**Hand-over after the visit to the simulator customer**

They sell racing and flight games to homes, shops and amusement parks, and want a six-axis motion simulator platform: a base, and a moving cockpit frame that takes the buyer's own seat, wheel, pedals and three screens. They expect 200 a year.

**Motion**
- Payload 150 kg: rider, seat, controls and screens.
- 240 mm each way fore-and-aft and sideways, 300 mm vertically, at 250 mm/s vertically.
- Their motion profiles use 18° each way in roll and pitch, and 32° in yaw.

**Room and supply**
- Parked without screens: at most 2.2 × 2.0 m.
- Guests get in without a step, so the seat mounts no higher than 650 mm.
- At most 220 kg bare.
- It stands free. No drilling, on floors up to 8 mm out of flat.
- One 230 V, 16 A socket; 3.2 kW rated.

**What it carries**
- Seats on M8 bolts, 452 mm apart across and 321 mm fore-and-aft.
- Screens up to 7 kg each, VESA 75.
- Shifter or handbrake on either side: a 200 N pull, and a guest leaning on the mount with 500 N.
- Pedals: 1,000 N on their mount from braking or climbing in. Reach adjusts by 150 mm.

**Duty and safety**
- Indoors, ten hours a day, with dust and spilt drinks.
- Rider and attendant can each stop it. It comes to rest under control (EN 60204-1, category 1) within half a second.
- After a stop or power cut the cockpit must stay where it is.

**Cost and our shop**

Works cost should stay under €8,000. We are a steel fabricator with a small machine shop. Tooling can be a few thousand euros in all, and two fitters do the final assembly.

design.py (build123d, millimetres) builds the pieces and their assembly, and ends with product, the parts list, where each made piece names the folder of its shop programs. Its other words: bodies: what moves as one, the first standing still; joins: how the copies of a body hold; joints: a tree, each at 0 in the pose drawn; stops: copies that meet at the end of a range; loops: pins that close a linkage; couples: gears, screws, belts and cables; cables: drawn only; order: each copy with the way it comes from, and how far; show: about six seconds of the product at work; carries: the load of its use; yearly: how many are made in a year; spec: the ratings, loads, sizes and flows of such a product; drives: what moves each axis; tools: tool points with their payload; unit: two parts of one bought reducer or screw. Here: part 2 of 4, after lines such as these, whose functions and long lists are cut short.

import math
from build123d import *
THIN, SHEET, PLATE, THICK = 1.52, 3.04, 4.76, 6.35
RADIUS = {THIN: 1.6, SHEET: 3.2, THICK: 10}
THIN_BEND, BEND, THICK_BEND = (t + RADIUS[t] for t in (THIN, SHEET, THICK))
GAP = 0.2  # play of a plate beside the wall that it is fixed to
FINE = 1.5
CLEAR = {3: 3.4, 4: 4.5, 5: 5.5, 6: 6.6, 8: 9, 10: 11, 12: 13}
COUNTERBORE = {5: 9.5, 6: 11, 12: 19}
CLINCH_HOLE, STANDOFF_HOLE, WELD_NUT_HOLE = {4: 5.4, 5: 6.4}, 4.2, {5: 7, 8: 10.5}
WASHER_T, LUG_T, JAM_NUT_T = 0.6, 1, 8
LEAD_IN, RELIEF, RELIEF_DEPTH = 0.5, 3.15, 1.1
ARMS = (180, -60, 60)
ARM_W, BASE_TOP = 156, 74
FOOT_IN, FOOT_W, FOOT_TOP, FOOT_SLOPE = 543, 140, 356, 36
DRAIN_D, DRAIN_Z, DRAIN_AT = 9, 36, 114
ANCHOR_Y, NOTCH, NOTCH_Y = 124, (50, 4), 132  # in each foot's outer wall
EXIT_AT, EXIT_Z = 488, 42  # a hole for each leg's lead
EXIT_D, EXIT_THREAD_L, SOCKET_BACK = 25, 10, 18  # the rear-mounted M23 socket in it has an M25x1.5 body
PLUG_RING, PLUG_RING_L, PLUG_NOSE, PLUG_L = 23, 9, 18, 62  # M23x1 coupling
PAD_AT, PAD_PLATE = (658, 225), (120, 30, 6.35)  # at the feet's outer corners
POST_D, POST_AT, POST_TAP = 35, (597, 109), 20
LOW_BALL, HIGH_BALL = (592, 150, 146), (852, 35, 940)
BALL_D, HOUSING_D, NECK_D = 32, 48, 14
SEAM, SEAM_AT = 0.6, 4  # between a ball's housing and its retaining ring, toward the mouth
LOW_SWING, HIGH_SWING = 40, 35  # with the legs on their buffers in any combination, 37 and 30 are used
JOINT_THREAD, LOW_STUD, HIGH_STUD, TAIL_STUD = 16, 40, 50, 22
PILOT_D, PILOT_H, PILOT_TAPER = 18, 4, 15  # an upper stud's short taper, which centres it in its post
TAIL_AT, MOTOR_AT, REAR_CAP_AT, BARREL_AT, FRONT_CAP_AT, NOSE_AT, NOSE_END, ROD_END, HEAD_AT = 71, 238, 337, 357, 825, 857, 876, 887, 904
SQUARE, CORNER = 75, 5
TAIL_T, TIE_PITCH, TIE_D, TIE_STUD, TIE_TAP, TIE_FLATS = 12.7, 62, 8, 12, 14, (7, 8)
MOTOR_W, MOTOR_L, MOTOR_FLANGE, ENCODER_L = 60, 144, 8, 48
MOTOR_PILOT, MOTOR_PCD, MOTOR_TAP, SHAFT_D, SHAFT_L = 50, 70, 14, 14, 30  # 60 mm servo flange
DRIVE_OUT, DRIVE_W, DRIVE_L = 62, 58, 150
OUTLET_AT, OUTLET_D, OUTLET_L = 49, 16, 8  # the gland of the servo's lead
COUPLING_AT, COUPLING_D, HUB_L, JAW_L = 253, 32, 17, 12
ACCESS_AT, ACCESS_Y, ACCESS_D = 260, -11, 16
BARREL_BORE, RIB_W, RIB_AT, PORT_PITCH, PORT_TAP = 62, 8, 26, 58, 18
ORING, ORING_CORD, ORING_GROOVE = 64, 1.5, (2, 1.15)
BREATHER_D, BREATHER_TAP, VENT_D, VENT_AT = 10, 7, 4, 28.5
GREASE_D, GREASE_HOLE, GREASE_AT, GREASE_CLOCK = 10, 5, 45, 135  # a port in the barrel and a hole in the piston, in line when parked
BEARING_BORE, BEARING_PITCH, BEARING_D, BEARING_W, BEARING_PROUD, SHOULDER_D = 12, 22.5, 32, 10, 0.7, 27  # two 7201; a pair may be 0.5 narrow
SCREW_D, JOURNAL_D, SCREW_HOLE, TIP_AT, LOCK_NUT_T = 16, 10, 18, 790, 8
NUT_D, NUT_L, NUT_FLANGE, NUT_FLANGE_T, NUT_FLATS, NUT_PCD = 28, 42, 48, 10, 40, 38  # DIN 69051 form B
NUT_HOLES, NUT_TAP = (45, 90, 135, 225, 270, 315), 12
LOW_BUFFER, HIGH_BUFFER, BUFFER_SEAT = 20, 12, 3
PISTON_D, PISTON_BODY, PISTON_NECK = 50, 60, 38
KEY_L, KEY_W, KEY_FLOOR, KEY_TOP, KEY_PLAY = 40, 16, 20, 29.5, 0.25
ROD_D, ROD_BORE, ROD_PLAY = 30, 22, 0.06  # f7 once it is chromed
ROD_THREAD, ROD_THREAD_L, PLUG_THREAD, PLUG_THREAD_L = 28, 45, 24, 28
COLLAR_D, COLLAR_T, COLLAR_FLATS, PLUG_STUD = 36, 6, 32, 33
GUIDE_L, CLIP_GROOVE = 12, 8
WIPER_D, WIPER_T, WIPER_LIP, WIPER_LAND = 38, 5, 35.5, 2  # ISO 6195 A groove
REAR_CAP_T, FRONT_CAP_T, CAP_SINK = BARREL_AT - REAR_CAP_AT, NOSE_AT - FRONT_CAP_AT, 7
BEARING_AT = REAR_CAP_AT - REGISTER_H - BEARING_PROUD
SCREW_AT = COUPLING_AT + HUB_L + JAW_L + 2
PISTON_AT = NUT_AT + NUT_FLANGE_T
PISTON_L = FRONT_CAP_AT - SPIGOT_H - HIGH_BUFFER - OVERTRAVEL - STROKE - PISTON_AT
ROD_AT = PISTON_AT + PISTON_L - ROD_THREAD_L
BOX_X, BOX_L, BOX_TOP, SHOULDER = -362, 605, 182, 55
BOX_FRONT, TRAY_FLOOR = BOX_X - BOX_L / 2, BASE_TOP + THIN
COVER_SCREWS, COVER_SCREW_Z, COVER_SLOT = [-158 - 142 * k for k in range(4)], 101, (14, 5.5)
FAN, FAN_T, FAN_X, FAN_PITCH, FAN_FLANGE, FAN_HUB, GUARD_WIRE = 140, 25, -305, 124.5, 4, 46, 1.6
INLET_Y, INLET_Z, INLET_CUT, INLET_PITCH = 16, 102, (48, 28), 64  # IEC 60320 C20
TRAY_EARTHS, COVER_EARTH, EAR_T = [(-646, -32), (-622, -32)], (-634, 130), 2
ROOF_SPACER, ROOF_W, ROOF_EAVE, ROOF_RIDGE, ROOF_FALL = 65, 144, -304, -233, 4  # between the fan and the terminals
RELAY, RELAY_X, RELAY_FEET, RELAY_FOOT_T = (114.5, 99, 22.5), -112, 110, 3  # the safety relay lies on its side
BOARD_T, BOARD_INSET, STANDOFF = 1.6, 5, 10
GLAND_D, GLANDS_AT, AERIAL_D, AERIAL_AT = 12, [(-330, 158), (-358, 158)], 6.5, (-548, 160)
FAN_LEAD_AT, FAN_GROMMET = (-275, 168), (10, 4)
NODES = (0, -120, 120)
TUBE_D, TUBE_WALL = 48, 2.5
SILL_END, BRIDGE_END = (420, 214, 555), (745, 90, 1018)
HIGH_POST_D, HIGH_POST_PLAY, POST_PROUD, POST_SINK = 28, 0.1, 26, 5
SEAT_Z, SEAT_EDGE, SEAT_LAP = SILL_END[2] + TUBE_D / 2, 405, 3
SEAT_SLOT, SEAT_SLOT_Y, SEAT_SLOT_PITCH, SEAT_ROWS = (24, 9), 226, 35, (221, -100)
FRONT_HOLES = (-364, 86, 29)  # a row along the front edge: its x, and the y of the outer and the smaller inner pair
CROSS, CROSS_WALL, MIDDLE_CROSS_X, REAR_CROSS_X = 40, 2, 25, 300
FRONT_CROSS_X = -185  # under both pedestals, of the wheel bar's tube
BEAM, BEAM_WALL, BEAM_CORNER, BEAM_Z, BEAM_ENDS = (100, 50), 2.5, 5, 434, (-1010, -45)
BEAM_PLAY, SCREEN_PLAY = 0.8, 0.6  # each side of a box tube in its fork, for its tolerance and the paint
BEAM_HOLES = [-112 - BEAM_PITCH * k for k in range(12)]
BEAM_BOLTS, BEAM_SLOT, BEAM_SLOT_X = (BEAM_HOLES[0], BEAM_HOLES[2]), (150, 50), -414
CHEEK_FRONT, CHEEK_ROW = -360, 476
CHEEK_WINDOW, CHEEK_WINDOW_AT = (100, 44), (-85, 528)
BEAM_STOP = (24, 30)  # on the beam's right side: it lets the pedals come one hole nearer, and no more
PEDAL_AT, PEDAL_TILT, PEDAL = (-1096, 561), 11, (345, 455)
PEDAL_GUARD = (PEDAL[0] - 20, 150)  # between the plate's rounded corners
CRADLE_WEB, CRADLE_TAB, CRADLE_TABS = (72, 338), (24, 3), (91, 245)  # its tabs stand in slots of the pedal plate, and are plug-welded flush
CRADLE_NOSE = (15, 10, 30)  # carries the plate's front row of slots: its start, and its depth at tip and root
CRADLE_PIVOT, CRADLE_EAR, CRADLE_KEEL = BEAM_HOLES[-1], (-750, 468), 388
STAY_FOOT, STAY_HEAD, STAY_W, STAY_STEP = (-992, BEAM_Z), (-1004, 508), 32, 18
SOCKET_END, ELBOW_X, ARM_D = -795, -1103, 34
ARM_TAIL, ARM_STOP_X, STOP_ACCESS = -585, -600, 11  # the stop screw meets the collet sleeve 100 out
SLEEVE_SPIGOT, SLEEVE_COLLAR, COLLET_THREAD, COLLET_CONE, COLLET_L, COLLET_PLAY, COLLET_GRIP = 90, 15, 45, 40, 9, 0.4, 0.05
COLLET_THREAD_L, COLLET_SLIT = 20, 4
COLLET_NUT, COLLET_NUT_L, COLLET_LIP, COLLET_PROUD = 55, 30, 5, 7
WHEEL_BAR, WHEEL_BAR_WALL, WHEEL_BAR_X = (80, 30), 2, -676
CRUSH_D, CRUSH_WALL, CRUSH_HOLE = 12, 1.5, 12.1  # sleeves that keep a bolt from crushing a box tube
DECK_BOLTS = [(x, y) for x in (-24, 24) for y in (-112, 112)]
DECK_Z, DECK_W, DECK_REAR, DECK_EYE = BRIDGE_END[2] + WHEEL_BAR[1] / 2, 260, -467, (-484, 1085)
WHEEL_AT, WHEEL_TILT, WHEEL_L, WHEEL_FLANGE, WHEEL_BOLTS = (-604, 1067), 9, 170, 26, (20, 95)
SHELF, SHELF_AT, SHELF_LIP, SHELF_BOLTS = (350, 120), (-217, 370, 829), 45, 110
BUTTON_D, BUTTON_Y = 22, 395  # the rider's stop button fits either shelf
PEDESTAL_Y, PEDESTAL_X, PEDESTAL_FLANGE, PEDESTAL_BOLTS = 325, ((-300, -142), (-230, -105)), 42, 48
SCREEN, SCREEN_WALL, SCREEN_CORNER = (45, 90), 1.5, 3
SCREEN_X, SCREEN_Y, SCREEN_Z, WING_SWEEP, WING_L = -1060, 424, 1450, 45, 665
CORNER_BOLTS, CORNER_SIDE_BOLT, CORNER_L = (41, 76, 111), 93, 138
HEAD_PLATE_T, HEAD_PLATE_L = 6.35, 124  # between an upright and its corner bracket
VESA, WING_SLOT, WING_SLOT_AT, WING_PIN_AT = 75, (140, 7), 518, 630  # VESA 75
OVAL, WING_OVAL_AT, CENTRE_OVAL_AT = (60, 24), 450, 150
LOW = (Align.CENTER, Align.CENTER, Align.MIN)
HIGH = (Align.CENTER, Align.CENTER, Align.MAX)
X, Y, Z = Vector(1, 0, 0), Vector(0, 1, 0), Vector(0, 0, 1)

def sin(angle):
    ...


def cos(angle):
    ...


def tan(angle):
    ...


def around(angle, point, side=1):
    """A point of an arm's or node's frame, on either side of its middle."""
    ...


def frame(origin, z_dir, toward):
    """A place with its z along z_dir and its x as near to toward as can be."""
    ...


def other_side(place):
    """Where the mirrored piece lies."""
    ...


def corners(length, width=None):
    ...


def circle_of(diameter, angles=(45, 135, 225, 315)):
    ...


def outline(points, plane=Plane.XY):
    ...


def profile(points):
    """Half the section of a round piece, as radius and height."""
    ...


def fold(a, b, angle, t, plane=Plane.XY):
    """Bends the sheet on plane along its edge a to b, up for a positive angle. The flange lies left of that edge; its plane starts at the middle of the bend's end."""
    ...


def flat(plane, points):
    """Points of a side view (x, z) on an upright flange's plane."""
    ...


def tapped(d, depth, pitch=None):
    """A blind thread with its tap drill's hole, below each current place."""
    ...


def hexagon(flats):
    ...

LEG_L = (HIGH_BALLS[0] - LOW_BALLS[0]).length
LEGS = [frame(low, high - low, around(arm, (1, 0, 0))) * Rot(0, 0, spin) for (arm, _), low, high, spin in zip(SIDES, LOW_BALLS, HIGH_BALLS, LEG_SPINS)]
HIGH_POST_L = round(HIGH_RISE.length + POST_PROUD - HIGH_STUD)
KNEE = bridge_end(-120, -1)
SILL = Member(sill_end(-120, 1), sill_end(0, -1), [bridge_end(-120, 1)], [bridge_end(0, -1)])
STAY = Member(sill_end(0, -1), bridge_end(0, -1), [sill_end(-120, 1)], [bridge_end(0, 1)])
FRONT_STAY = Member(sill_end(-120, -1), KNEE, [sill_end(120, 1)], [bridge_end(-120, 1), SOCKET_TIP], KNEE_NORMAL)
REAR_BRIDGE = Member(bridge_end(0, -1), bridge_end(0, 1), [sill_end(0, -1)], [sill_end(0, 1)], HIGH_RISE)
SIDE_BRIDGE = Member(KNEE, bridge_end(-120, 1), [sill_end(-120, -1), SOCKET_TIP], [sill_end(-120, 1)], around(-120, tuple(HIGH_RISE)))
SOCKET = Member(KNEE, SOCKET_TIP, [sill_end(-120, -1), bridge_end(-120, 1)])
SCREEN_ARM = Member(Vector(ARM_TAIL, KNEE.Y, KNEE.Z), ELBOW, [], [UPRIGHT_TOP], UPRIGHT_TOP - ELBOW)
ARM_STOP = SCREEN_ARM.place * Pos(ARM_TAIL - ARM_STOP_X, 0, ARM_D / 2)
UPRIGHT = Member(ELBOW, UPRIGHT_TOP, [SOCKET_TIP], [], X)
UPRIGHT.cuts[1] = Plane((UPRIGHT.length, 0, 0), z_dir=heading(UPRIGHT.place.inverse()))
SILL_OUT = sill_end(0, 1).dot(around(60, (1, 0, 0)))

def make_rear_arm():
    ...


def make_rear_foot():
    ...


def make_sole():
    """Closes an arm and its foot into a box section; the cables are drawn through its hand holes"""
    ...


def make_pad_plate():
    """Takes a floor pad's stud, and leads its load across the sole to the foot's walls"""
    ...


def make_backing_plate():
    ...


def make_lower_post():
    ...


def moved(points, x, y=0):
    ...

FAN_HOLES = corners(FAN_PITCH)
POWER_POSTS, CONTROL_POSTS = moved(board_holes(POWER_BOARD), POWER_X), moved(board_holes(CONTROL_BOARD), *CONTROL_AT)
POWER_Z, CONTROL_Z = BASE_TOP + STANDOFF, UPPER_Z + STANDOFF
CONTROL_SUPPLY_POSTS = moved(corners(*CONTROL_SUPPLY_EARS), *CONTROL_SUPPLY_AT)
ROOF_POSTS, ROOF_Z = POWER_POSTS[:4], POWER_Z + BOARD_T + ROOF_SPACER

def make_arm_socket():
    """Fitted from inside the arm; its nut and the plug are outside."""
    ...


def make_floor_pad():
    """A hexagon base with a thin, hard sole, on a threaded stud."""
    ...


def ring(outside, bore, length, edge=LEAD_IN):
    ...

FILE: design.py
def make_piston():
    """Carries the ball nut, the keys and the rod; its long neck ends the stroke while the guides are still well apart."""
    pocket, tap, c = NUT_L - NUT_FLANGE_T + 1, PISTON_L - ROD_THREAD_L - 3, LEAD_IN
    with BuildPart() as piston:
        revolve(profile([(NUT_D / 2 + c, 0), (PISTON_D / 2 - c, 0), (PISTON_D / 2, c), (PISTON_D / 2, PISTON_BODY), (PISTON_NECK / 2, PISTON_BODY + (PISTON_D - PISTON_NECK) / 2),
                         (PISTON_NECK / 2, PISTON_L - c), (PISTON_NECK / 2 - c, PISTON_L), (ROD_THREAD / 2, PISTON_L), (ROD_THREAD / 2, tap), ((ROD_THREAD - FINE) / 2, tap),
                         ((ROD_THREAD - FINE) / 2, tap - 3 * FINE), (ROD_BORE / 2, tap - 3 * FINE), (ROD_BORE / 2, pocket), (NUT_D / 2, pocket), (NUT_D / 2, c)]))
        with Locations(Rot(180, 0, 0)), Locations(circle_of(NUT_PCD, NUT_HOLES)):
            tapped(5, NUT_TAP)
        for side in (1, -1):
            with BuildSketch(Plane((side * KEY_FLOOR, 0, PISTON_BODY / 2), x_dir=Z, z_dir=X * side)):
                SlotOverall(KEY_L, KEY_W)
            extrude(amount=PISTON_D / 2, mode=Mode.SUBTRACT)
        with Locations(Rot(0, 0, GREASE_CLOCK) * Pos(0, 0, GREASE_AT) * Rot(0, 90, 0)):  # takes a grease gun's needle to the screw, and lets the hollow rod breathe
            Cylinder(GREASE_HOLE / 2, PISTON_D, align=LOW, mode=Mode.SUBTRACT)
    return piston.part


def make_piston_key():
    """Straddles a rib of the barrel."""
    with BuildPart() as key:
        with BuildSketch():
            SlotOverall(KEY_L - 0.1, KEY_W - 0.1)
        extrude(amount=KEY_TOP - KEY_FLOOR)
        with Locations((0, 0, RIB_AT - KEY_PLAY - KEY_FLOOR)):
            Box(KEY_L, RIB_W + 2 * KEY_PLAY, KEY_W, align=LOW, mode=Mode.SUBTRACT)
    return key.part


def make_rod():
    length, r, t, tap = ROD_END - ROD_AT, (ROD_D - ROD_PLAY) / 2, ROD_THREAD / 2, PLUG_THREAD_L + 3
    with BuildPart() as rod:
        revolve(profile([(ROD_BORE / 2, 0), (t - 1, 0), (t, 1), (t, ROD_THREAD_L - RELIEF), (t - RELIEF_DEPTH, ROD_THREAD_L - RELIEF), (t - RELIEF_DEPTH, ROD_THREAD_L), (r, ROD_THREAD_L),
                         (r, length - 1), (r - 1, length), (PLUG_THREAD / 2, length), (PLUG_THREAD / 2, length - tap), ((PLUG_THREAD - FINE) / 2, length - tap),
                         ((PLUG_THREAD - FINE) / 2, length - tap - 3 * FINE), (ROD_BORE / 2, length - tap - 3 * FINE)]))
    return rod.part


def make_rod_plug():
    a, b, r, top = PLUG_THREAD / 2, JOINT_THREAD / 2, COLLAR_D / 2, COLLAR_T + PLUG_STUD
    with BuildPart() as plug:
        revolve(profile([(0, -PLUG_THREAD_L), (a - 1, -PLUG_THREAD_L), (a, 1 - PLUG_THREAD_L), (a, -RELIEF), (a - RELIEF_DEPTH, -RELIEF), (a - RELIEF_DEPTH, 0), (r, 0), (r, COLLAR_T - 1), (r - 1, COLLAR_T),
                         (b - RELIEF_DEPTH, COLLAR_T), (b - RELIEF_DEPTH, COLLAR_T + RELIEF), (b, COLLAR_T + RELIEF), (b, top - 1), (b - 1, top), (0, top)]))
        with GridLocations(0, COLLAR_FLATS + COLLAR_D, 1, 2):
            Box(COLLAR_D, COLLAR_D, COLLAR_T, align=LOW, mode=Mode.SUBTRACT)
    return plug.part


def d_shaft(d):
    with BuildSketch() as sketch:
        Circle(d / 2)
        with Locations((d - 1, 0)):
            Rectangle(d, d, mode=Mode.SUBTRACT)
    return sketch.sketch


def motor_section(cut, relief):
    with BuildSketch() as sketch:
        Rectangle(MOTOR_W, MOTOR_W)
        chamfer(sketch.vertices(), cut)
        with Locations(circle_of(MOTOR_PCD)):
            Circle(relief / 2, mode=Mode.SUBTRACT)
    return sketch.sketch


def make_servo():
    """Motor and brake, with the drive on one side; its own lead leaves the drive's lower end."""
    with BuildPart() as servo:
        with BuildSketch(Plane.XZ):
            add(outline([(SQUARE / 2 - 1, -DRIVE_L), (DRIVE_OUT, -DRIVE_L), (DRIVE_OUT, -30), (SQUARE / 2 + 2, -2), (SQUARE / 2 - 1, -2)]))
        extrude(amount=DRIVE_W / 2, both=True)
        fillet(servo.edges().filter_by(Axis.Z).group_by(Axis.X)[-1], 3)
        with Locations((MOTOR_W / 2, 0, -2)):
            Box(SQUARE / 2 - MOTOR_W / 2, TIE_PITCH - TIE_D - 2, DRIVE_L - 2, align=(Align.MIN, Align.CENTER, Align.MAX))
        extrude(motor_section(4.5, CLEAR[5]), -MOTOR_FLANGE)
        extrude(motor_section(9.5, COUNTERBORE[5]), ENCODER_L - MOTOR_L)
        Cylinder(MOTOR_PILOT / 2 - 0.01, 3, align=LOW)
        with Locations((0, 0, -MOTOR_W)):
            Cylinder(SHAFT_D / 2 + 0.03, 2 * MOTOR_W, align=LOW, mode=Mode.SUBTRACT)
        with Locations((OUTLET_AT, 0, -DRIVE_L)):
            Cylinder(OUTLET_D / 2, OUTLET_L, align=HIGH)
    return servo.part


def make_servo_encoder():
    with BuildPart() as encoder:
        extrude(motor_section(9.5, COUNTERBORE[5]), -ENCODER_L)
    return encoder.part


def make_servo_shaft():
    with BuildPart() as shaft:
        extrude(d_shaft(SHAFT_D), SHAFT_L)
        with Locations((0, 0, 0.1 - MOTOR_W)):
            Cylinder(SHAFT_D / 2, MOTOR_W + 8, align=LOW)
    return shaft.part


def make_lead_plug():
    """Its keyed nose enters the socket, and its coupling ring screws over it."""
    nose, ring_r = PLUG_NOSE / 2, PLUG_RING / 2
    with BuildPart() as plug:
        revolve(profile([(0, 14), (nose - 0.5, 14), (nose, 13.5), (nose, 0), (ring_r, 0), (ring_r, PLUG_RING_L), (14, PLUG_RING_L), (14, -16), (12, -18), (12, 10 - PLUG_L), (8, -PLUG_L), (0, -PLUG_L)]))
    return plug.part


HUB_SCREW = Pos(4, ACCESS_Y, ACCESS_AT - COUPLING_AT) * Rot(0, 90, 0)


def jaws(first, count, inside):
    with BuildSketch() as sketch:
        with PolarLocations(0, count, first):
            add(outline([(0, 0), *circle_of(2 * COUPLING_D, (-15, 15))]))
        Circle(COUPLING_D / 2, mode=Mode.INTERSECT)
        Circle(inside / 2, mode=Mode.SUBTRACT)
    return sketch.sketch


def make_coupling_hub(bore):
    """Slit, for a clamp screw."""
    with BuildPart() as hub:
        Cylinder(COUPLING_D / 2, HUB_L, align=LOW)
        extrude(d_shaft(bore), HUB_L, mode=Mode.SUBTRACT)
        Box(1, COUPLING_D, HUB_L - 3, align=(Align.CENTER, Align.MAX, Align.MIN), mode=Mode.SUBTRACT)
        with Locations(HUB_SCREW):
            Cylinder(3.7, COUPLING_D, align=LOW, mode=Mode.SUBTRACT)
            Cylinder(CLEAR[4] / 2, HUB_SCREW.position.X, align=HIGH, mode=Mode.SUBTRACT)
            Cylinder(4 / 2, COUPLING_D, align=HIGH, mode=Mode.SUBTRACT)
        extrude(Pos(0, 0, HUB_L) * jaws(0, 3, SHAFT_D + 2), JAW_L - 1)
    return hub.part


def make_spider():
    with BuildPart() as spider:
        extrude(jaws(30, 6, SHAFT_D), JAW_L)
        add(ring(SHAFT_D + 1.6, JOURNAL_D, JAW_L, 0))
    return spider.part


def make_ball_screw():
    """Bought with its ends machined; the thread is drawn plain"""
    shoulder, tip, j = BEARING_AT + 2 * BEARING_W - SCREW_AT, TIP_AT - SCREW_AT, JOURNAL_D / 2
    groove = tip + GUIDE_L + 0.1
    with BuildPart() as screw:
        extrude(d_shaft(JOURNAL_D), HUB_L)
        revolve(profile([(0, HUB_L), (j, HUB_L), (j, HUB_L + 12), (BEARING_BORE / 2, HUB_L + 13), (BEARING_BORE / 2, shoulder), (SCREW_D / 2, shoulder), (SCREW_D / 2, tip), (j - 0.03, tip),
                         (j - 0.03, groove), (CLIP_GROOVE / 2, groove), (CLIP_GROOVE / 2, groove + 1.05), (j - 0.03, groove + 1.05), (j - 0.03, groove + 3), (j - 0.5, groove + 3.5), (0, groove + 3.5)]))
    return screw.part


def make_ball_nut():
    with BuildPart() as nut:
        with BuildSketch():
            Circle(NUT_FLANGE / 2)
            Rectangle(NUT_FLATS, NUT_FLANGE, mode=Mode.INTERSECT)
            with Locations(circle_of(NUT_PCD, NUT_HOLES)):
                Circle(CLEAR[5] / 2, mode=Mode.SUBTRACT)
        extrude(amount=NUT_FLANGE_T)
        Cylinder(NUT_D / 2 - 0.02, NUT_L, align=LOW)
        Hole(SCREW_D / 2 + 0.03)
    return nut.part


def make_lock_nut():
    with BuildPart() as nut:
        add(ring(22, BEARING_BORE, LOCK_NUT_T))
        with PolarLocations(11, 4):
            Box(4, 3, LOCK_NUT_T, align=LOW, mode=Mode.SUBTRACT)
    return nut.part


def make_wiper():
    with BuildPart() as wiper:
        revolve(profile([(ROD_D / 2 + 0.5, 0), (WIPER_D / 2 + 0.4, 0), (WIPER_D / 2 + 0.4, WIPER_T), (ROD_D / 2 + 2, WIPER_T), (ROD_D / 2 + 0.6, WIPER_T + WIPER_LAND), (ROD_D / 2 - 0.2, WIPER_T + WIPER_LAND)]))
    return wiper.part


def make_lower_buffer():
    """Its nose tapers, so that it bulges clear of the piston screws' heads."""
    with BuildPart() as buffer:
        revolve(profile([(SCREW_HOLE / 2, 0), (NUT_D / 2 + 0.1, 0), (NUT_D / 2 + 0.1, LOW_BUFFER / 2), (NUT_D / 2 - 2.5, LOW_BUFFER), (SCREW_HOLE / 2, LOW_BUFFER)]))
    return buffer.part


def make_oring():
    with BuildPart() as oring:
        Torus((ORING + ORING_CORD) / 2, ORING_CORD / 2)
    return oring.part


def make_screw_plug(d, length, head, height, bore=0):
    with BuildPart() as plug:
        revolve(profile([(bore / 2, -length), (d / 2, -length), (d / 2, 0), (head / 2, 0), (head / 2, height / 2), (head / 3, height), (bore / 2, height)]))
    return plug.part


def socket_profile(swing, skirt, back):
    """A ball joint's housing in section, open toward -z: the seat, the flared mouth, and the outside from the skirt to the back."""
    r, angle = BALL_D / 2 + 0.03, swing + math.degrees(math.asin(NECK_D / BALL_D))
    mouth = (r * sin(angle), -r * cos(angle))
    with BuildSketch(Plane.XZ) as sketch:
        with BuildLine():
            ThreePointArc((0, r), (r, 0), mouth)
            Polyline(mouth, (mouth[0] + mouth[1] + skirt, -skirt), *back[:-2])
            ThreePointArc(*back[-3:])
            Line(back[-1], (0, r))
        make_face()
    return sketch.sketch


def seam(r):
    return profile([(r - SEAM, -SEAM_AT), (r + SEAM, -SEAM_AT - 2 * SEAM), (r + SEAM, 2 * SEAM - SEAM_AT)])


def make_lower_joint():
    r, hex_at = HOUSING_D / 2, TAIL_AT - 13
    with BuildPart() as housing:
        revolve(socket_profile(LOW_SWING, 15, [(r, -15), (r, 3), (r * sin(45), 3 + r * cos(45)), (0, 3 + r)]))
        revolve(seam(r), mode=Mode.SUBTRACT)
        with Locations((0, 0, 20)):
            Cylinder(12, hex_at - 20, align=LOW)
            Cylinder(JOINT_THREAD / 2, TAIL_AT + TAIL_STUD - 20, align=LOW)
        with BuildSketch(Plane.XY.offset(hex_at)):
            hexagon(27)
        extrude(amount=TAIL_AT - hex_at)
    return housing.part


def make_upper_joint():
    """Its shank lies along -z, its mouth toward +x."""
    r, shank = HOUSING_D / 2, LEG_L - HEAD_AT
    with BuildPart() as housing:
        revolve(Rot(0, -90, 0) * socket_profile(HIGH_SWING, 12, [(math.sqrt(r * r - 12 * 12), -12), (r, 0), (0, r)]), Axis.X)
        revolve(Rot(0, -90, 0) * seam(math.sqrt(r * r - SEAM_AT * SEAM_AT)), Axis.X, mode=Mode.SUBTRACT)
        revolve(profile([(0, -19), (10, -19), (11, 16 - shank), (13, 14 - shank), (13, -shank), (JOINT_THREAD / 2, -shank), (JOINT_THREAD / 2, 28 - shank), (0, 28 - shank)]))
        with BuildSketch(Plane.XY.offset(-shank)):
            hexagon(27)
            Circle(JOINT_THREAD / 2, mode=Mode.SUBTRACT)
        extrude(amount=9)
    return housing.part


def ball_stud(shank):
    """The ball and, toward +z, its neck and shank."""
    r, neck = BALL_D / 2, NECK_D / 2
    root = (neck, math.sqrt(r * r - neck * neck))
    with BuildSketch(Plane.XZ) as sketch:
        with BuildLine():
            ThreePointArc((0, -r), (r, 0), root)
            Polyline(root, *shank, (0, -r))
        make_face()
    return sketch.sketch


def make_lower_stud():
    with BuildPart() as stud:
        revolve(ball_stud([(NECK_D / 2, 26), (9, 31), (9, LOW_STUD), (JOINT_THREAD / 2, LOW_STUD), (JOINT_THREAD / 2, LOW_STUD + POST_TAP - 3), (0, LOW_STUD + POST_TAP - 3)]))
        with BuildSketch(Plane.XY.offset(32)):
            hexagon(24)
        extrude(amount=LOW_STUD - 32)
    return stud.part


def make_upper_stud():
    r, top = PILOT_D / 2 - 0.04, HIGH_STUD + PILOT_H
    with BuildPart() as stud:
        revolve(ball_stud([(8.5, 26), (13, 29), (13, HIGH_STUD), (r, HIGH_STUD), (r - PILOT_H * tan(PILOT_TAPER), top), (12 / 2, top), (12 / 2, HIGH_STUD - 20), (0, HIGH_STUD - 20)]))
        with Locations((0, 0, 26)), GridLocations(0, 32, 1, 2):
            Box(26, 10, 14, align=LOW, mode=Mode.SUBTRACT)
    return stud.part


# ---------------------------------------------------------------- cockpit

def mitred(member, d=TUBE_D):
    with BuildPart() as tube:
        with BuildSketch(Plane.YZ.offset(-2 * d)):
            Circle(d / 2)
            Circle(d / 2 - TUBE_WALL, mode=Mode.SUBTRACT)
        extrude(amount=member.length + 4 * d)
        for cut in member.cuts:
            split(bisect_by=cut, keep=Keep.BOTTOM)
    return tube.part


def mirrored(piece):
    with BuildPart() as other:
        mirror(piece, Plane.XZ)
    return other.part


def bridge(member):
    with BuildPart() as tube:
        add(mitred(member))
        with Locations((member.length / 2, 0)), GridLocations(2 * HIGH_BALL[1], 0, 2, 1):
            Cylinder(HIGH_POST_D / 2, 2 * TUBE_D, mode=Mode.SUBTRACT)
    return tube.part


def make_sill():
    with BuildPart() as tube:
        add(mitred(SILL))
        with Locations((SILL.length / 2, 0)):  # vents the welded loop
            Cylinder(VENT_D / 2, TUBE_D, align=HIGH, mode=Mode.SUBTRACT)
    return tube.part


def make_left_hand_stay():
    return mitred(STAY)


def make_right_hand_stay():
    return mirrored(make_left_hand_stay())


def make_left_front_stay():
    return mitred(FRONT_STAY)


def make_right_front_stay():
    return mirrored(make_left_front_stay())


def make_rear_bridge():
    return bridge(REAR_BRIDGE)


def make_left_bridge():
    return bridge(SIDE_BRIDGE)


def make_right_bridge():
    return mirrored(make_left_bridge())


def make_left_socket():
    with BuildPart() as tube:
        add(mitred(SOCKET))
        with Locations(SOCKET.place.inverse() * ARM_STOP):  # the way in for the screen arm's stop screw
            Cylinder(STOP_ACCESS / 2, TUBE_D / 2, align=LOW, mode=Mode.SUBTRACT)
    return tube.part


def make_right_socket():
    return mirrored(make_left_socket())


def make_upper_post():
    """Its two seats are masked for coating, so that its screw clamps bare steel."""
    r, c, pilot = (HIGH_POST_D - HIGH_POST_PLAY) / 2, LEAD_IN, PILOT_D / 2
    with BuildPart() as post:
        revolve(profile([(CLEAR[12] / 2, PILOT_H + c), (pilot - (PILOT_H + c) * tan(PILOT_TAPER), PILOT_H + c), (pilot, 0), (r - c, 0), (r, c), (r, HIGH_POST_L - c), (r - c, HIGH_POST_L), (COUNTERBORE[12] / 2, HIGH_POST_L),
                         (COUNTERBORE[12] / 2, HIGH_POST_L - POST_SINK), (CLEAR[12] / 2, HIGH_POST_L - POST_SINK)]))
    return post.part


PEDESTAL_HOLES = [(FRONT_CROSS_X + way * PEDESTAL_BOLTS / 2, side * (PEDESTAL_Y - PEDESTAL_FLANGE + 14)) for side in (-1, 1) for way in (-1, 1)]
FRONT_CROSS_HALF = PEDESTAL_Y + 5
SHELF_HOLE_Y = PEDESTAL_Y + PEDESTAL_FLANGE - 12


def make_seat_plate():
    side = (SILL_OUT + SEAT_LAP - SEAT_EDGE * cos(60)) / sin(60)
    with BuildPart() as plate:
        with BuildSketch():
            add(outline([tuple(around(node, (SEAT_EDGE, side, 0), way))[:2] for node in sorted(NODES) for way in (-1, 1)]))
            with Locations([(x, way * SEAT_SLOT_Y) for x in SEAT_ROWS for way in (1, -1)]), GridLocations(SEAT_SLOT_PITCH, 0, 3, 1):
                SlotOverall(*SEAT_SLOT, rotation=90, mode=Mode.SUBTRACT)
            with Locations(PEDESTAL_HOLES + [(FRONT_HOLES[0], way * FRONT_HOLES[1]) for way in (1, -1)]):
                Circle(CLEAR[8] / 2, mode=Mode.SUBTRACT)
            with Locations([(FRONT_HOLES[0], way * FRONT_HOLES[2]) for way in (1, -1)]):
                Circle(CLEAR[5] / 2, mode=Mode.SUBTRACT)
        extrude(amount=SHEET)
    return plate.part


def box_section(size, wall, corner):
    with BuildSketch(Plane.YZ) as sketch:
        RectangleRounded(*size, corner)
        RectangleRounded(size[0] - 2 * wall, size[1] - 2 * wall, corner - wall, mode=Mode.SUBTRACT)
    return sketch.sketch


def cross_half(x):
    """From the middle of a cross member to the side of the sill."""
    return (SILL_OUT - TUBE_D / 2 - x * cos(60)) / sin(60)


def cross_cuts(x):
    return [Plane((way * cross_half(x), 0, 0), z_dir=(way * sin(60), -cos(60), 0)) for way in (-1, 1)]


def cross_member(x):
    with BuildPart() as member:
        extrude(box_section((CROSS, CROSS), CROSS_WALL, 2 * CROSS_WALL), cross_half(x) + CROSS, both=True)
        for cut in cross_cuts(x):
            split(bisect_by=cut, keep=Keep.BOTTOM)
    return member.part


def make_front_cross_member():
    """Runs through both beam cheeks, and takes the pedestals' bolts at its ends"""
    with BuildPart() as member:
        extrude(box_section(WHEEL_BAR, WHEEL_BAR_WALL, 2 * WHEEL_BAR_WALL), FRONT_CROSS_HALF, both=True)
        with Locations([(y, FRONT_CROSS_X - x) for x, y in PEDESTAL_HOLES]):
            Cylinder(CRUSH_HOLE / 2, WHEEL_BAR[1], mode=Mode.SUBTRACT)
    return member.part


def make_middle_cross_member():
    return cross_member(MIDDLE_CROSS_X)


def make_rear_cross_member():
    return cross_member(REAR_CROSS_X)


def make_beam_cheek():
    """Hangs from the seat plate between the front sill and the middle cross member; two rows of holes set the pedals' height."""
    low, rear, sill = BEAM_Z - BEAM[1] / 2, MIDDLE_CROSS_X - CROSS / 2, (-SILL_OUT, SILL_END[2])
    with BuildPart() as cheek:
        with BuildSketch():
            add(outline([(CHEEK_FRONT, low), (BEAM_ENDS[1], low), (rear, SEAT_Z - CROSS), (rear, SEAT_Z), (sill[0] + TUBE_D / 2 + 6, SEAT_Z), (sill[0] + TUBE_D / 2, SEAT_Z - 6),
                         (sill[0] + TUBE_D / 2, sill[1]), sill, (sill[0], sill[1] - 40), (CHEEK_FRONT, CHEEK_ROW + 13)]))
            with Locations(sill):
                Circle(TUBE_D / 2, mode=Mode.SUBTRACT)
            with Locations((FRONT_CROSS_X, SEAT_Z)):
                RectangleRounded(WHEEL_BAR[0] + 4 * GAP, 2 * WHEEL_BAR[1], 2 * WHEEL_BAR_WALL, mode=Mode.SUBTRACT)
            with Locations(CHEEK_WINDOW_AT):
                SlotOverall(*CHEEK_WINDOW, mode=Mode.SUBTRACT)
            with Locations([(x, z) for x in BEAM_HOLES[:5] for z in (BEAM_Z, CHEEK_ROW)]):
                Circle(CLEAR[8] / 2, mode=Mode.SUBTRACT)
        extrude(amount=PLATE)
    return cheek.part


def make_pedal_beam():
    with BuildPart() as beam:
        extrude(box_section(BEAM, BEAM_WALL, BEAM_CORNER), BEAM_ENDS[1] - BEAM_ENDS[0])
        with Locations([(x - BEAM_ENDS[0], 0) for x in (*BEAM_HOLES, STAY_FOOT[0])]):
            Cylinder(CRUSH_HOLE / 2, BEAM[0], rotation=(90, 0, 0), mode=Mode.SUBTRACT)
        with BuildSketch(), Locations((BEAM_SLOT_X - BEAM_ENDS[0], 0)):
            SlotOverall(*BEAM_SLOT)
        extrude(amount=BEAM[1], mode=Mode.SUBTRACT)
    return beam.part


def make_beam_stop():
    with BuildPart() as stop:
        with BuildSketch():
            RectangleRounded(*BEAM_STOP, 3)
        extrude(amount=PLATE)
    return stop.part


def crush_sleeve(width, wall):
    """Ends halfway through each wall of its box tube; the weld fills the recess and is dressed flush."""
    return ring(CRUSH_D, CRUSH_D - 2 * CRUSH_WALL, width - wall, 0)


def make_beam_sleeve():
    return crush_sleeve(BEAM[0], BEAM_WALL)


PEDALS = Pos(PEDAL_AT[0], 0, PEDAL_AT[1]) * Rot(0, PEDAL_TILT, 0) * Pos(0, 0, -PLATE)
CRADLE_Y = BEAM[0] / 2 + BEAM_PLAY + SHEET / 2
WHEEL = Pos(WHEEL_AT[0], 0, WHEEL_AT[1]) * Rot(0, -WHEEL_TILT, 0) * Pos(0, 0, -SHEET)
WHEEL_HOLES = [(WHEEL * Pos(u, 0, SHEET - WHEEL_FLANGE + 7)).position for u in WHEEL_BOLTS]


def make_cradle():
    """One of two webs that straddle the beam under the pedal plate, and tilt about their rear bolt. Drawn as it lies flat: x is along the plate's underside."""
    (nose, tip, root), (front, rear), low = CRADLE_NOSE, CRADLE_WEB, BEAM_Z - BEAM[1] / 2
    own = lambda *points: [tuple((PEDALS.inverse() * Pos(x, 0, z)).position)[::2] for x, z in points]
    edge = own((CRADLE_EAR[0] + 17, CRADLE_EAR[1]), (CRADLE_EAR[0] + 10, low), (-873, low), (-902, CRADLE_KEEL), (BEAM_ENDS[0], CRADLE_KEEL))
    with BuildPart() as cradle:
        with BuildSketch():
            add(outline([(nose, 0), (rear, 0), *edge, (front, -root), (nose, -tip)][::-1]))
            with Locations([(u, 0) for u in CRADLE_TABS]):
                Rectangle(*CRADLE_TAB, align=(Align.CENTER, Align.MIN))
            with Locations(own((CRADLE_PIVOT, BEAM_Z), CRADLE_EAR, STAY_HEAD)):
                Circle(CLEAR[8] / 2, mode=Mode.SUBTRACT)
            with Locations(own((STAY_FOOT[0], STAY_FOOT[1] - STAY_STEP))):
                SlotOverall(2 * STAY_STEP + 12, 12, rotation=90 + PEDAL_TILT, mode=Mode.SUBTRACT)
        extrude(amount=SHEET)
    return cradle.part


STAY_RISE = Vector(STAY_HEAD[0] - STAY_FOOT[0], 0, STAY_HEAD[1] - STAY_FOOT[1])


def make_pedal_stay():
    """Its three lower holes set the pedals' tilt."""
    with BuildPart() as stay:
        with BuildSketch():
            with Locations((STAY_RISE.length / 2 - STAY_STEP, 0)):
                RectangleRounded(STAY_RISE.length + 2 * STAY_STEP + 24, STAY_W, 4)
            with Locations([(STAY_RISE.length, 0)] + [(-k * STAY_STEP, 0) for k in range(3)]):
                Circle(CLEAR[8] / 2, mode=Mode.SUBTRACT)
        extrude(amount=SHEET)
    return stay.part


def make_pedal_plate():
    """The cradles stand between its holes and slots, so that each takes a bolt and nut."""
    cross_rows, cross_slots, cross_length = (45, 137), (-175, -95, 0, 95, 175), 60
    long_slots, hole_rows = ((199, 142, 32), (241, 142, 36), (322, 132, 22)), ((17, 8, 56), (168, 2, 284), (299, 13, 33), (322, 6, 66))
    with BuildPart() as plate:
        with BuildSketch():
            RectangleRounded(*PEDAL, 10, align=(Align.MIN, Align.CENTER))
            with Locations([(u, y) for u in cross_rows for y in cross_slots]):
                SlotOverall(cross_length, CLEAR[8], rotation=90, mode=Mode.SUBTRACT)
            for u, y, length in long_slots:
                with Locations((u, y), (u, -y)):
                    SlotOverall(length, CLEAR[8], mode=Mode.SUBTRACT)
            for u, count, pitch in hole_rows:
                with Locations((u, 0)), GridLocations(0, pitch, 1, count):
                    Circle(CLEAR[8] / 2, mode=Mode.SUBTRACT)
            with Locations([(u, side * CRADLE_Y) for u in CRADLE_TABS for side in (1, -1)]):
                Rectangle(CRADLE_TAB[0] + 2 * GAP, SHEET + 2 * GAP, mode=Mode.SUBTRACT)
        extrude(amount=PLATE)
    return plate.part


def make_pedal_guard():
    """Stands on a side of the pedal plate, and keeps a foot from slipping out toward the front legs"""
    with BuildPart() as guard:
        with BuildSketch() as side:
            Rectangle(*PEDAL_GUARD, align=(Align.CENTER, Align.MIN))
            fillet(side.vertices().group_by(Axis.Y)[-1], 30)
        extrude(amount=SHEET)
    return guard.part


def make_wheel_bar():
    """Coped to the two sockets"""
    with BuildPart() as bar:
        extrude(box_section(WHEEL_BAR, WHEEL_BAR_WALL, 2 * WHEEL_BAR_WALL), -KNEE.Y - TUBE_D / 2 + 6, both=True)
        with GridLocations(-2 * KNEE.Y, 0, 2, 1):
            Cylinder(TUBE_D / 2, WHEEL_BAR[0], rotation=(90, 0, 0), mode=Mode.SUBTRACT)
        with Locations([(y, -x) for x, y in DECK_BOLTS]):
            Cylinder(CRUSH_HOLE / 2, WHEEL_BAR[1], mode=Mode.SUBTRACT)
    return bar.part


def make_bar_sleeve():
    return crush_sleeve(WHEEL_BAR[1], WHEEL_BAR_WALL)


def make_wheel_deck():
    half, front, rear = DECK_W / 2 - BEND, -WHEEL_BAR[0] / 2, DECK_REAR - WHEEL_BAR_X
    own = lambda *points: [(x - WHEEL_BAR_X, z - DECK_Z) for x, z in points]
    edge = own((DECK_REAR, DECK_EYE[1] + 6), (DECK_REAR - 7, DECK_EYE[1] + 12), (DECK_EYE[0] - 6, DECK_EYE[1] + 10), WHEEL_AT)
    with BuildPart() as deck:
        with BuildSketch():
            with Locations((front, 0)):
                Rectangle(rear - front, 2 * half, align=(Align.MIN, Align.CENTER))
            with Locations(DECK_BOLTS):
                Circle(CLEAR[8] / 2, mode=Mode.SUBTRACT)
            with Locations((rear - 80, 0)):
                RectangleRounded(110, DECK_W - 70, 15, mode=Mode.SUBTRACT)
        extrude(amount=SHEET)
        for way in (1, -1):
            side = fold(*[(front, way * half), (rear, way * half)][::way], 90, SHEET)
            with BuildSketch(side):
                add(outline(flat(side, [(front, BEND), (rear, BEND), *edge, (front, 21)])[::way]))
                with Locations(flat(side, own(DECK_EYE, *[(p.X, p.Z) for p in WHEEL_HOLES]))):
                    Circle(CLEAR[6] / 2, mode=Mode.SUBTRACT)
            extrude(amount=SHEET)
    return deck.part


def make_wheel_plate():
    """Slotted for a wheel base."""
    half, flange = DECK_W / 2 - SHEET - GAP - BEND, WHEEL_BOLTS[1] + 35
    with BuildPart() as plate:
        with BuildSketch():
            Rectangle(WHEEL_L, 2 * half, align=(Align.MIN, Align.CENTER))
            with Locations((WHEEL_L / 2, 0)), GridLocations(0, 50, 1, 4):
                SlotOverall(WHEEL_L - 60, CLEAR[8], mode=Mode.SUBTRACT)
        extrude(amount=SHEET)
        for way in (1, -1):
            side = fold(*[(0, way * half), (flange, way * half)][::way], -90, SHEET)
            with BuildSketch(side):
                Rectangle(flange, WHEEL_FLANGE - BEND + 1, align=(Align.CENTER, Align.MIN))
                with Locations(flat(side, [(u, SHEET - WHEEL_FLANGE + 7) for u in WHEEL_BOLTS])):
                    Circle(CLEAR[6] / 2, mode=Mode.SUBTRACT)
            extrude(amount=SHEET)
    return plate.part


def make_shelf():
    """For a shifter or handbrake; its lip is on the outer edge."""
    (length, width), lip = SHELF, SHELF[0] / 2 - 30
    with BuildPart() as shelf:
        with BuildSketch() as top:
            with Locations((0, -BEND / 2)):
                Rectangle(length, width - BEND)
            fillet(top.vertices(), 12)
            with Locations((0, SHELF_HOLE_Y - SHELF_AT[1])), GridLocations(SHELF_BOLTS, 0, 2, 1):
                Circle(CLEAR[8] / 2, mode=Mode.SUBTRACT)
            with Locations((0, BUTTON_Y - SHELF_AT[1])):
                Circle(BUTTON_D / 2 + GAP, mode=Mode.SUBTRACT)
            with GridLocations(length - 110, 56, 2, 2):
                SlotOverall(70, CLEAR[6], mode=Mode.SUBTRACT)
        extrude(amount=SHEET)
        with BuildSketch(fold((-lip, width / 2 - BEND), (lip, width / 2 - BEND), -90, SHEET)):
            add(outline([(-lip, 0), (lip, 0), (lip, 12), (lip - 32, SHELF_LIP - BEND), (32 - lip, SHELF_LIP - BEND), (-lip, 12)]))
        extrude(amount=SHEET)
    return shelf.part

def make_left_pedestal():
    """Drawn as its web lies flat: y is up, z outward."""
    ((top_front, top_rear), (foot_front, foot_rear)), height = PEDESTAL_X, SHELF_AT[2] - SEAT_Z - 2 * SHEET
    low, high = THICK_BEND, height - THICK_BEND
    rib = [(top_rear, high - 20), (foot_rear, low + 20)]
    with BuildPart() as pedestal:
        extrude(outline([(foot_front, low), (foot_rear, low), *rib[::-1], (top_rear, high), (top_front, high), (top_front, high - 20), (foot_front, low + 20)]), THICK)
        foot = fold((foot_rear, low), (foot_front, low), -90, THICK)
        with BuildSketch(foot):
            Rectangle(foot_rear - foot_front, PEDESTAL_FLANGE - RADIUS[THICK], align=(Align.CENTER, Align.MIN))
            with Locations(flat(foot, [(x, -y - PEDESTAL_Y) for x, y in PEDESTAL_HOLES[:2]])):
                Circle(CLEAR[8] / 2, mode=Mode.SUBTRACT)
        extrude(amount=THICK)
        head = fold((top_front, high), (top_rear, high), 90, THICK)
        with BuildSketch(head):
            Rectangle(top_rear - top_front, PEDESTAL_FLANGE + 2 - THICK_BEND, align=(Align.CENTER, Align.MIN))
            with Locations(flat(head, [(SHELF_AT[0] + way * SHELF_BOLTS / 2, SHELF_HOLE_Y - PEDESTAL_Y) for way in (1, -1)])):
                Circle(CLEAR[8] / 2, mode=Mode.SUBTRACT)
        extrude(amount=THICK)
        with BuildSketch(fold(*rib, 90, THICK)):
            Rectangle(math.dist(*rib), PEDESTAL_FLANGE - THICK_BEND, align=(Align.CENTER, Align.MIN))
        extrude(amount=THICK)
    return pedestal.part


def make_right_pedestal():
    return mirrored(make_left_pedestal())


# ---------------------------------------------------------------- screen bracket

SLEEVE_L = SLEEVE_COLLAR + COLLET_THREAD_L
CORNER_AT = Pos(SCREEN_X, -SCREEN_Y, SCREEN_Z) * Rot(0, 0, WING_SWEEP - 90)
CORNERS = [CORNER_AT, other_side(CORNER_AT) * Rot(180, 0, 0)]
CENTRE_CUTS = [Plane((way * (SCREEN_Y - GAP), 0, 0), z_dir=(way * cos(WING_SWEEP / 2), sin(WING_SWEEP / 2), 0)) for way in (-1, 1)]
WING_CUTS = [Plane((GAP, 0, 0), z_dir=(-cos(WING_SWEEP / 2), sin(WING_SWEEP / 2), 0)), Plane((WING_L, 0, 0), z_dir=(cos(WING_SWEEP), -sin(WING_SWEEP), 0))]
CORNER_HOLES = [(u, 0) for u in CORNER_BOLTS] + [(-u * cos(WING_SWEEP), u * sin(WING_SWEEP)) for u in CORNER_BOLTS]


def make_collet_sleeve():
    """Welded into a socket; guides the screen arm, and its cone closes the clamping ring."""
    bore, spigot, t = (ARM_D + COLLET_PLAY) / 2, TUBE_D / 2 - TUBE_WALL - GAP, COLLET_THREAD / 2
    with BuildPart() as sleeve:
        revolve(profile([(bore, -SLEEVE_SPIGOT), (spigot - 1, -SLEEVE_SPIGOT), (spigot, 1 - SLEEVE_SPIGOT), (spigot, 0), (TUBE_D / 2, 0), (TUBE_D / 2, SLEEVE_COLLAR), (t - RELIEF_DEPTH, SLEEVE_COLLAR),
                         (t - RELIEF_DEPTH, SLEEVE_COLLAR + RELIEF), (t, SLEEVE_COLLAR + RELIEF), (t, SLEEVE_L - 1), (t - 1, SLEEVE_L), (COLLET_CONE / 2, SLEEVE_L), (bore, SLEEVE_L - COLLET_L)]))
    return sleeve.part


def make_clamping_ring():
    """The nut drives it into the sleeve's cone, which closes it on the arm; drawn closed"""
    slope, bore = (COLLET_CONE - ARM_D - COLLET_PLAY) / 2 / COLLET_L, (ARM_D - COLLET_GRIP) / 2
    with BuildPart() as collet:
        revolve(profile([(bore, 2 - COLLET_L), (COLLET_CONE / 2 - slope * (COLLET_L - 2), 2 - COLLET_L), (COLLET_CONE / 2, 0), (COLLET_CONE / 2, COLLET_PROUD), (bore, COLLET_PROUD)]))
        Box(COLLET_CONE, COLLET_SLIT, 4 * COLLET_L, align=(Align.MIN, Align.CENTER, Align.CENTER), mode=Mode.SUBTRACT)
    return collet.part


def make_collet_nut():
    r, t, floor = COLLET_NUT / 2, COLLET_THREAD / 2, COLLET_NUT_L - COLLET_LIP
    with BuildPart() as nut:
        with BuildSketch():
            hexagon(COLLET_NUT)
        extrude(amount=COLLET_NUT_L)
        revolve(profile([(t, 0), (r - 1, 0), (r + 5, 6 * tan(30)), (r + 5, COLLET_NUT_L - 6 * tan(30)), (r - 1, COLLET_NUT_L), (ARM_D / 2 + 0.5, COLLET_NUT_L), (ARM_D / 2 + 0.5, floor),
                         (t + 0.25, floor), (t + 0.25, floor - RELIEF), (t, floor - RELIEF)]), mode=Mode.INTERSECT)
    return nut.part


def make_screen_arm():
    with BuildPart() as tube:
        add(mitred(SCREEN_ARM, ARM_D))
        with Locations((ARM_TAIL - ARM_STOP_X, 0)):  # for the stop screw
            Cylinder(5 / 2, ARM_D, align=LOW, mode=Mode.SUBTRACT)
    return tube.part


def make_left_upright():
    return mitred(UPRIGHT, ARM_D)


def make_right_upright():
    return mirrored(make_left_upright())


def make_corner_bracket():
    """A channel round the wing's root, whose flanges reach over the centre beam. Drawn as its web lies flat: z is toward the rider."""
    half, w, heel = SCREEN[1] / 2 + SCREEN_PLAY - RADIUS[SHEET], SCREEN[0] / 2, -SCREEN[0] / 2 * tan(WING_SWEEP / 2)
    middle, along, across = w + SHEET, Vector(-cos(WING_SWEEP), sin(WING_SWEEP)), Vector(sin(WING_SWEEP), cos(WING_SWEEP))
    tips = [tuple(along * (CORNER_L - 12) + across * (way * w))[:2] for way in (1, -1)]
    edge = [(heel, BEND - middle), (CORNER_L, BEND - middle), (CORNER_L, w), (-heel, w), *tips, (heel - RADIUS[SHEET] - 2, BEND - middle + 2)]
    with BuildPart() as bracket:
        with BuildSketch():
            with Locations((heel, 0)):
                Rectangle(CORNER_L - heel, 2 * half, align=(Align.MIN, Align.CENTER))
            with Locations((CORNER_SIDE_BOLT, 0)):
                Circle(CLEAR[8] / 2, mode=Mode.SUBTRACT)
        extrude(amount=SHEET)
        for way in (1, -1):
            side = fold(*[(heel, way * half), (CORNER_L, way * half)][::way], 90, SHEET)
            with BuildSketch(side):
                add(outline(flat(side, moved(edge, 0, middle))[::way]))
                with Locations(flat(side, moved(CORNER_HOLES, 0, middle))):
                    Circle(CLEAR[8] / 2, mode=Mode.SUBTRACT)
            extrude(amount=SHEET)
    return bracket.part


def make_head_plate():
    """Caps an upright, and leads its moment to all six bolts of the corner"""
    w, heel = SCREEN[0] / 2, SCREEN[0] / 2 * tan(WING_SWEEP / 2)
    tips = [(HEAD_PLATE_L, -w), (HEAD_PLATE_L, w)]
    turned = [(v * sin(WING_SWEEP) - u * cos(WING_SWEEP), u * sin(WING_SWEEP) + v * cos(WING_SWEEP)) for u, v in tips[::-1]]
    with BuildPart() as plate:
        with BuildSketch() as sketch:
            add(outline([(-heel, -w), *tips, (heel, w), *turned]))
            fillet(sketch.vertices(), 10)
            with Locations(CORNER_HOLES):
                Circle(CLEAR[8] / 2, mode=Mode.SUBTRACT)
        extrude(amount=HEAD_PLATE_T)
    return plate.part


def make_centre_beam():
    with BuildPart() as beam:
        extrude(box_section(SCREEN, SCREEN_WALL, SCREEN_CORNER), SCREEN_Y + SCREEN[0], both=True)
        for cut in CENTRE_CUTS:
            split(bisect_by=cut, keep=Keep.BOTTOM)
        with Locations([(way * (SCREEN_Y - u), 0) for u in CORNER_BOLTS for way in (1, -1)]):
            Cylinder(CRUSH_HOLE / 2, SCREEN[1], mode=Mode.SUBTRACT)
        with BuildSketch(Plane.XZ), Locations(corners(VESA)):
            Circle(CLEAR[5] / 2)
        extrude(amount=SCREEN[0], both=True, mode=Mode.SUBTRACT)
        with BuildSketch(), GridLocations(2 * CENTRE_OVAL_AT, 0, 2, 1):
            SlotOverall(*OVAL)
        extrude(amount=-SCREEN[1], mode=Mode.SUBTRACT)
    return beam.part


def make_screen_wing():
    """The same piece, turned over, serves both sides; +y is toward the rider."""
    with BuildPart() as wing:
        extrude(Pos(-SCREEN[0], 0) * box_section(SCREEN, SCREEN_WALL, SCREEN_CORNER), WING_L + 2 * SCREEN[0])
        for cut in WING_CUTS:
            split(bisect_by=cut, keep=Keep.BOTTOM)
        with BuildSketch():
            with Locations([(u, 0) for u in CORNER_BOLTS]):
                Circle(CRUSH_HOLE / 2)
            with Locations((WING_OVAL_AT, 0)):
                SlotOverall(*OVAL)
        extrude(amount=SCREEN[1], both=True, mode=Mode.SUBTRACT)
        with BuildSketch(Plane.XZ):
            with Locations((WING_SLOT_AT, 0)), GridLocations(0, VESA, 1, 2):
                SlotOverall(*WING_SLOT)
            with Locations((CORNER_SIDE_BOLT, 0)):
                Circle(CRUSH_HOLE / 2)
        extrude(amount=SCREEN[0], both=True, mode=Mode.SUBTRACT)
        with BuildSketch(Plane.XZ), Locations((WING_PIN_AT, 0)):
            Circle(CLEAR[4] / 2)
        extrude(amount=SCREEN[0], mode=Mode.SUBTRACT)
    return wing.part


def make_wing_sleeve():
    return crush_sleeve(SCREEN[0], SCREEN_WALL)


def make_corner_sleeve():
    return crush_sleeve(SCREEN[1], SCREEN_WALL)


# ---------------------------------------------------------------- standard parts

def make_cap_screw(d, length):
    head, key = {3: (5.5, 2.5), 4: (7, 3), 5: (8.5, 4), 6: (10, 5), 8: (13, 6), 12: (18, 10)}[d]
    with BuildPart() as screw:
        revolve(profile([(0, -length), (d / 2 - 0.5, -length), (d / 2, 0.5 - length), (d / 2, 0), (head / 2, 0), (head / 2, 0.9 * d), (head / 2 - 0.1 * d, d), (0, d)]))
        with BuildSketch(Plane.XY.offset(d)):
            hexagon(key)
        extrude(amount=-0.55 * d, mode=Mode.SUBTRACT)
    return screw.part


def make_button_screw(d, length):
    head, key = {4: (7.6, 2.5), 5: (9.5, 3), 6: (10.5, 4), 8: (14, 5)}[d]
    with BuildPart() as screw:
        revolve(profile([(0, -length), (d / 2 - 0.5, -length), (d / 2, 0.5 - length), (d / 2, 0), (head / 2, 0), (head / 2, 0.1 * d), (0.4 * head, 0.35 * d), (0.65 * key, 0.55 * d), (0, 0.55 * d)]))
        with BuildSketch(Plane.XY.offset(0.55 * d)):
            hexagon(key)
        extrude(amount=-0.35 * d, mode=Mode.SUBTRACT)
    return screw.part


def make_nut(d, flats, height, collar=0):
    with BuildPart() as nut:
        with BuildSketch():
            hexagon(flats)
        extrude(amount=height)
        if collar:
            Cylinder(flats / 2 - 0.4, height + collar, align=LOW)
        Hole(d / 2)
    return nut.part


def make_clinch_nut(d, outside):
    with BuildPart() as nut:
        revolve(profile([(d / 2, -0.9), (CLINCH_HOLE[d] / 2, -0.9), (CLINCH_HOLE[d] / 2, 0), (outside / 2, 0), (outside / 2, 2), (d / 2, 2)]))
    return nut.part


def make_weld_nut(d, flats, height):
    with BuildPart() as nut:
        add(make_nut(d, flats, height))
        with Locations((0, 0, -0.8)):
            add(ring(WELD_NUT_HOLE[d] - GAP, d, 0.8, 0))
    return nut.part


def make_roof_spacer():
    with BuildPart() as spacer:
        with BuildSketch():
            hexagon(5.5)
        extrude(amount=ROOF_SPACER)
        Cylinder(3 / 2, 6, align=HIGH)
        with Locations((0, 0, ROOF_SPACER)):
            Cylinder(3 / 2, 7, align=HIGH, mode=Mode.SUBTRACT)
    return spacer.part


def make_stud():
    with BuildPart() as stud:
        revolve(profile([(0, 0), (2, 0), (2, 11.5), (1.5, 12), (0, 12)]))
    return stud.part


def make_e_clip():
    with BuildPart() as clip:
        with BuildSketch():
            Circle(CLIP_GROOVE)
            Circle(CLIP_GROOVE / 2, mode=Mode.SUBTRACT)
            Rectangle(CLIP_GROOVE, 0.85 * CLIP_GROOVE, align=(Align.MIN, Align.CENTER), mode=Mode.SUBTRACT)
        extrude(amount=1)
    return clip.part


# ---------------------------------------------------------------- places of the copies

def on_legs(z, points=((0, 0),), turn=Location()):
    return [leg * Pos(x, y, z) * turn for leg in LEGS for x, y in points]


def level(z, points, turn=Location()):
    return [Pos(x, y, z) * turn for x, y in points]


def through(places, grip):
    """The nuts of the bolts at these places."""
    return [place * Pos(0, 0, -grip) * DOWN for place in places]


DOWN, OUTWARD, DIAGONAL = Rot(180, 0, 0), Rot(0, 90, 0), Rot(0, 0, 45)
FACING = {1: Rot(-90, 0, 0), -1: Rot(90, 0, 0)}
TURNS = [Rot(0, 0, arm) for arm in ARMS]
PADS = [turn * Pos(PAD_AT[0], side * PAD_AT[1]) for turn in TURNS for side in (1, -1)]
ANCHORS = [turn * Pos(FOOT_IN + FOOT_W - SHEET, side * ANCHOR_Y, DRAIN_Z) * Rot(0, -90, 0) for turn in TURNS for side in (1, -1)]
EXITS = [turn * Pos(EXIT_AT, side * (ARM_W / 2 - SHEET), EXIT_Z) * FACING[side] for turn in TURNS for side in (1, -1)]
EARTHS = [*level(TRAY_FLOOR, TRAY_EARTHS), Pos(COVER_EARTH[0], THIN - ARM_W / 2, COVER_EARTH[1]) * FACING[1]]
*GLANDS, AERIAL = [Pos(x, ARM_W / 2, z) * FACING[1] for x, z in (*GLANDS_AT, AERIAL_AT)]
FAN_LEAD = Pos(FAN_LEAD_AT[0], ARM_W / 2 - THIN, FAN_LEAD_AT[1]) * FACING[1]
RELAY_AT = Pos(RELAY_X, 0, ROOF_Z + THIN + RELAY[2] / 2)
RELAY_STUDS = [RELAY_AT * Pos(0, side * RELAY_FEET / 2) * Rot(0, -90, 0) for side in (1, -1)]
BOARD_BOLTS = level(POWER_Z + BOARD_T, POWER_POSTS[4:]) + level(CONTROL_Z + BOARD_T, CONTROL_POSTS) + level(CONTROL_Z + EAR_T, CONTROL_SUPPLY_POSTS) + level(ROOF_Z + THIN, ROOF_POSTS)
RIDER_STOP = Pos(SHELF_AT[0], BUTTON_Y, SHELF_AT[2])
COVER_BOLTS = [Pos(x, side * ARM_W / 2, COVER_SCREW_Z) * FACING[side] for side in (-1, 1) for x in COVER_SCREWS]
INLET = frame(Vector(BOX_FRONT, INLET_Y, INLET_Z), -X, Y)
INLET_BOLTS = [INLET * Pos(side * INLET_PITCH / 2, 0, 3) for side in (1, -1)]
FAN_BOLTS = level(BOX_TOP + FAN_T + GUARD_WIRE, moved(FAN_HOLES, FAN_X))
KEYS = [leg * DIAGONAL * Plane((side * KEY_FLOOR, 0, PISTON_AT + PISTON_BODY / 2), x_dir=Z, z_dir=X * side).location for leg in LEGS for side in (1, -1)]
MOTOR_HUBS, SCREW_HUBS = on_legs(COUPLING_AT), on_legs(COUPLING_AT + 2 * HUB_L + JAW_L, turn=Rot(0, 180, 0))
BREATHERS = [leg * Pos(SQUARE / 2, 0, z) * OUTWARD for leg in LEGS for z in (REAR_CAP_AT + REAR_CAP_T / 2, FRONT_CAP_AT + FRONT_CAP_T / 2)]
SILLS = [Rot(0, 0, node) * SILL.place for node in NODES]
LEFT_HAND_STAYS = [Rot(0, 0, node) * STAY.place for node in (0, 120)]
COLLETS = [frame(Vector(SOCKET_END, side * KNEE.Y, KNEE.Z), -X, Z) for side in (1, -1)]
ARM_STOPS = [ARM_STOP, other_side(ARM_STOP)]
CHEEK_OUT, CRADLE_OUT, DECK_OUT = BEAM[0] / 2 + BEAM_PLAY + PLATE, BEAM[0] / 2 + BEAM_PLAY + SHEET, DECK_W / 2
CHEEK_BOLTS = [Pos(x, -CHEEK_OUT, BEAM_Z) * FACING[-1] for x in BEAM_BOLTS]
PIVOT_BOLTS = [Pos(CRADLE_PIVOT, -CRADLE_OUT, BEAM_Z) * FACING[-1]]
TILT_BOLTS = [Pos(STAY_FOOT[0], -CRADLE_OUT - SHEET, BEAM_Z) * FACING[-1]]
STAY_BOLTS = [Pos(STAY_HEAD[0], side * (CRADLE_OUT + SHEET), STAY_HEAD[1]) * FACING[side] for side in (-1, 1)]
WHEEL_SIDE_BOLTS = [Pos(p.X, side * DECK_OUT, p.Z) * FACING[side] for side in (-1, 1) for p in WHEEL_HOLES]
BAR_BOLTS = level(DECK_Z + SHEET, moved(DECK_BOLTS, WHEEL_BAR_X))
FOOT_BOLTS = level(SEAT_Z + SHEET + THICK, PEDESTAL_HOLES)
TOP_BOLTS = level(SHELF_AT[2], [(SHELF_AT[0] + way * SHELF_BOLTS / 2, side * SHELF_HOLE_Y) for side in (-1, 1) for way in (1, -1)])
PEDESTAL = Pos(0, -PEDESTAL_Y, SEAT_Z + SHEET) * Rot(90, 0, 0)
BRACKET_H = SCREEN[1] + 2 * (SCREEN_PLAY + SHEET)
UPRIGHT_BOLTS = [Pos((corner * Pos(u, v)).position + Z * (BRACKET_H / 2)) for corner in CORNERS for u, v in CORNER_HOLES]
HEAD_PLATES = [Pos(0, 0, -(BRACKET_H + HEAD_PLATE_T) / 2) * corner * Pos(0, 0, -HEAD_PLATE_T / 2) for corner in CORNERS]
WING_BOLTS = [corner * Pos(CORNER_SIDE_BOLT, -SCREEN[0] / 2 - SHEET) * FACING[-1] for corner in CORNERS]

if __name__ == "__main__":
    rear_arm, rear_foot, sole, backing, lower_post, pad = make_rear_arm(), make_rear_foot(), make_sole(), make_backing_plate(), make_lower_post(), make_floor_pad()
    pad_plate, arm_socket, socket_nut, stud, standoff = make_pad_plate(), make_arm_socket(), make_nut(EXIT_D, 30, 5), make_stud(), ring(STANDOFF_HOLE, 3, STANDOFF, 0)
    clinch_4, clinch_5, weld_nut, washer_4, washer_5, lug = make_clinch_nut(4, 7.9), make_clinch_nut(5, 8.7), make_weld_nut(5, 10, 4), ring(8, 4.3, WASHER_T, 0), ring(10, 5.3, WASHER_T, 0), ring(9, 4.3, LUG_T, 0)
    earth_nut, nut_4, nut_6, nut_8, jam_nut = make_nut(4, 7, 3.2), make_nut(4, 7, 3.2, 1.8), make_nut(6, 10, 5.2, 2), make_nut(8, 13, 6.8, 2.4), make_nut(JOINT_THREAD, 24, JAM_NUT_T)
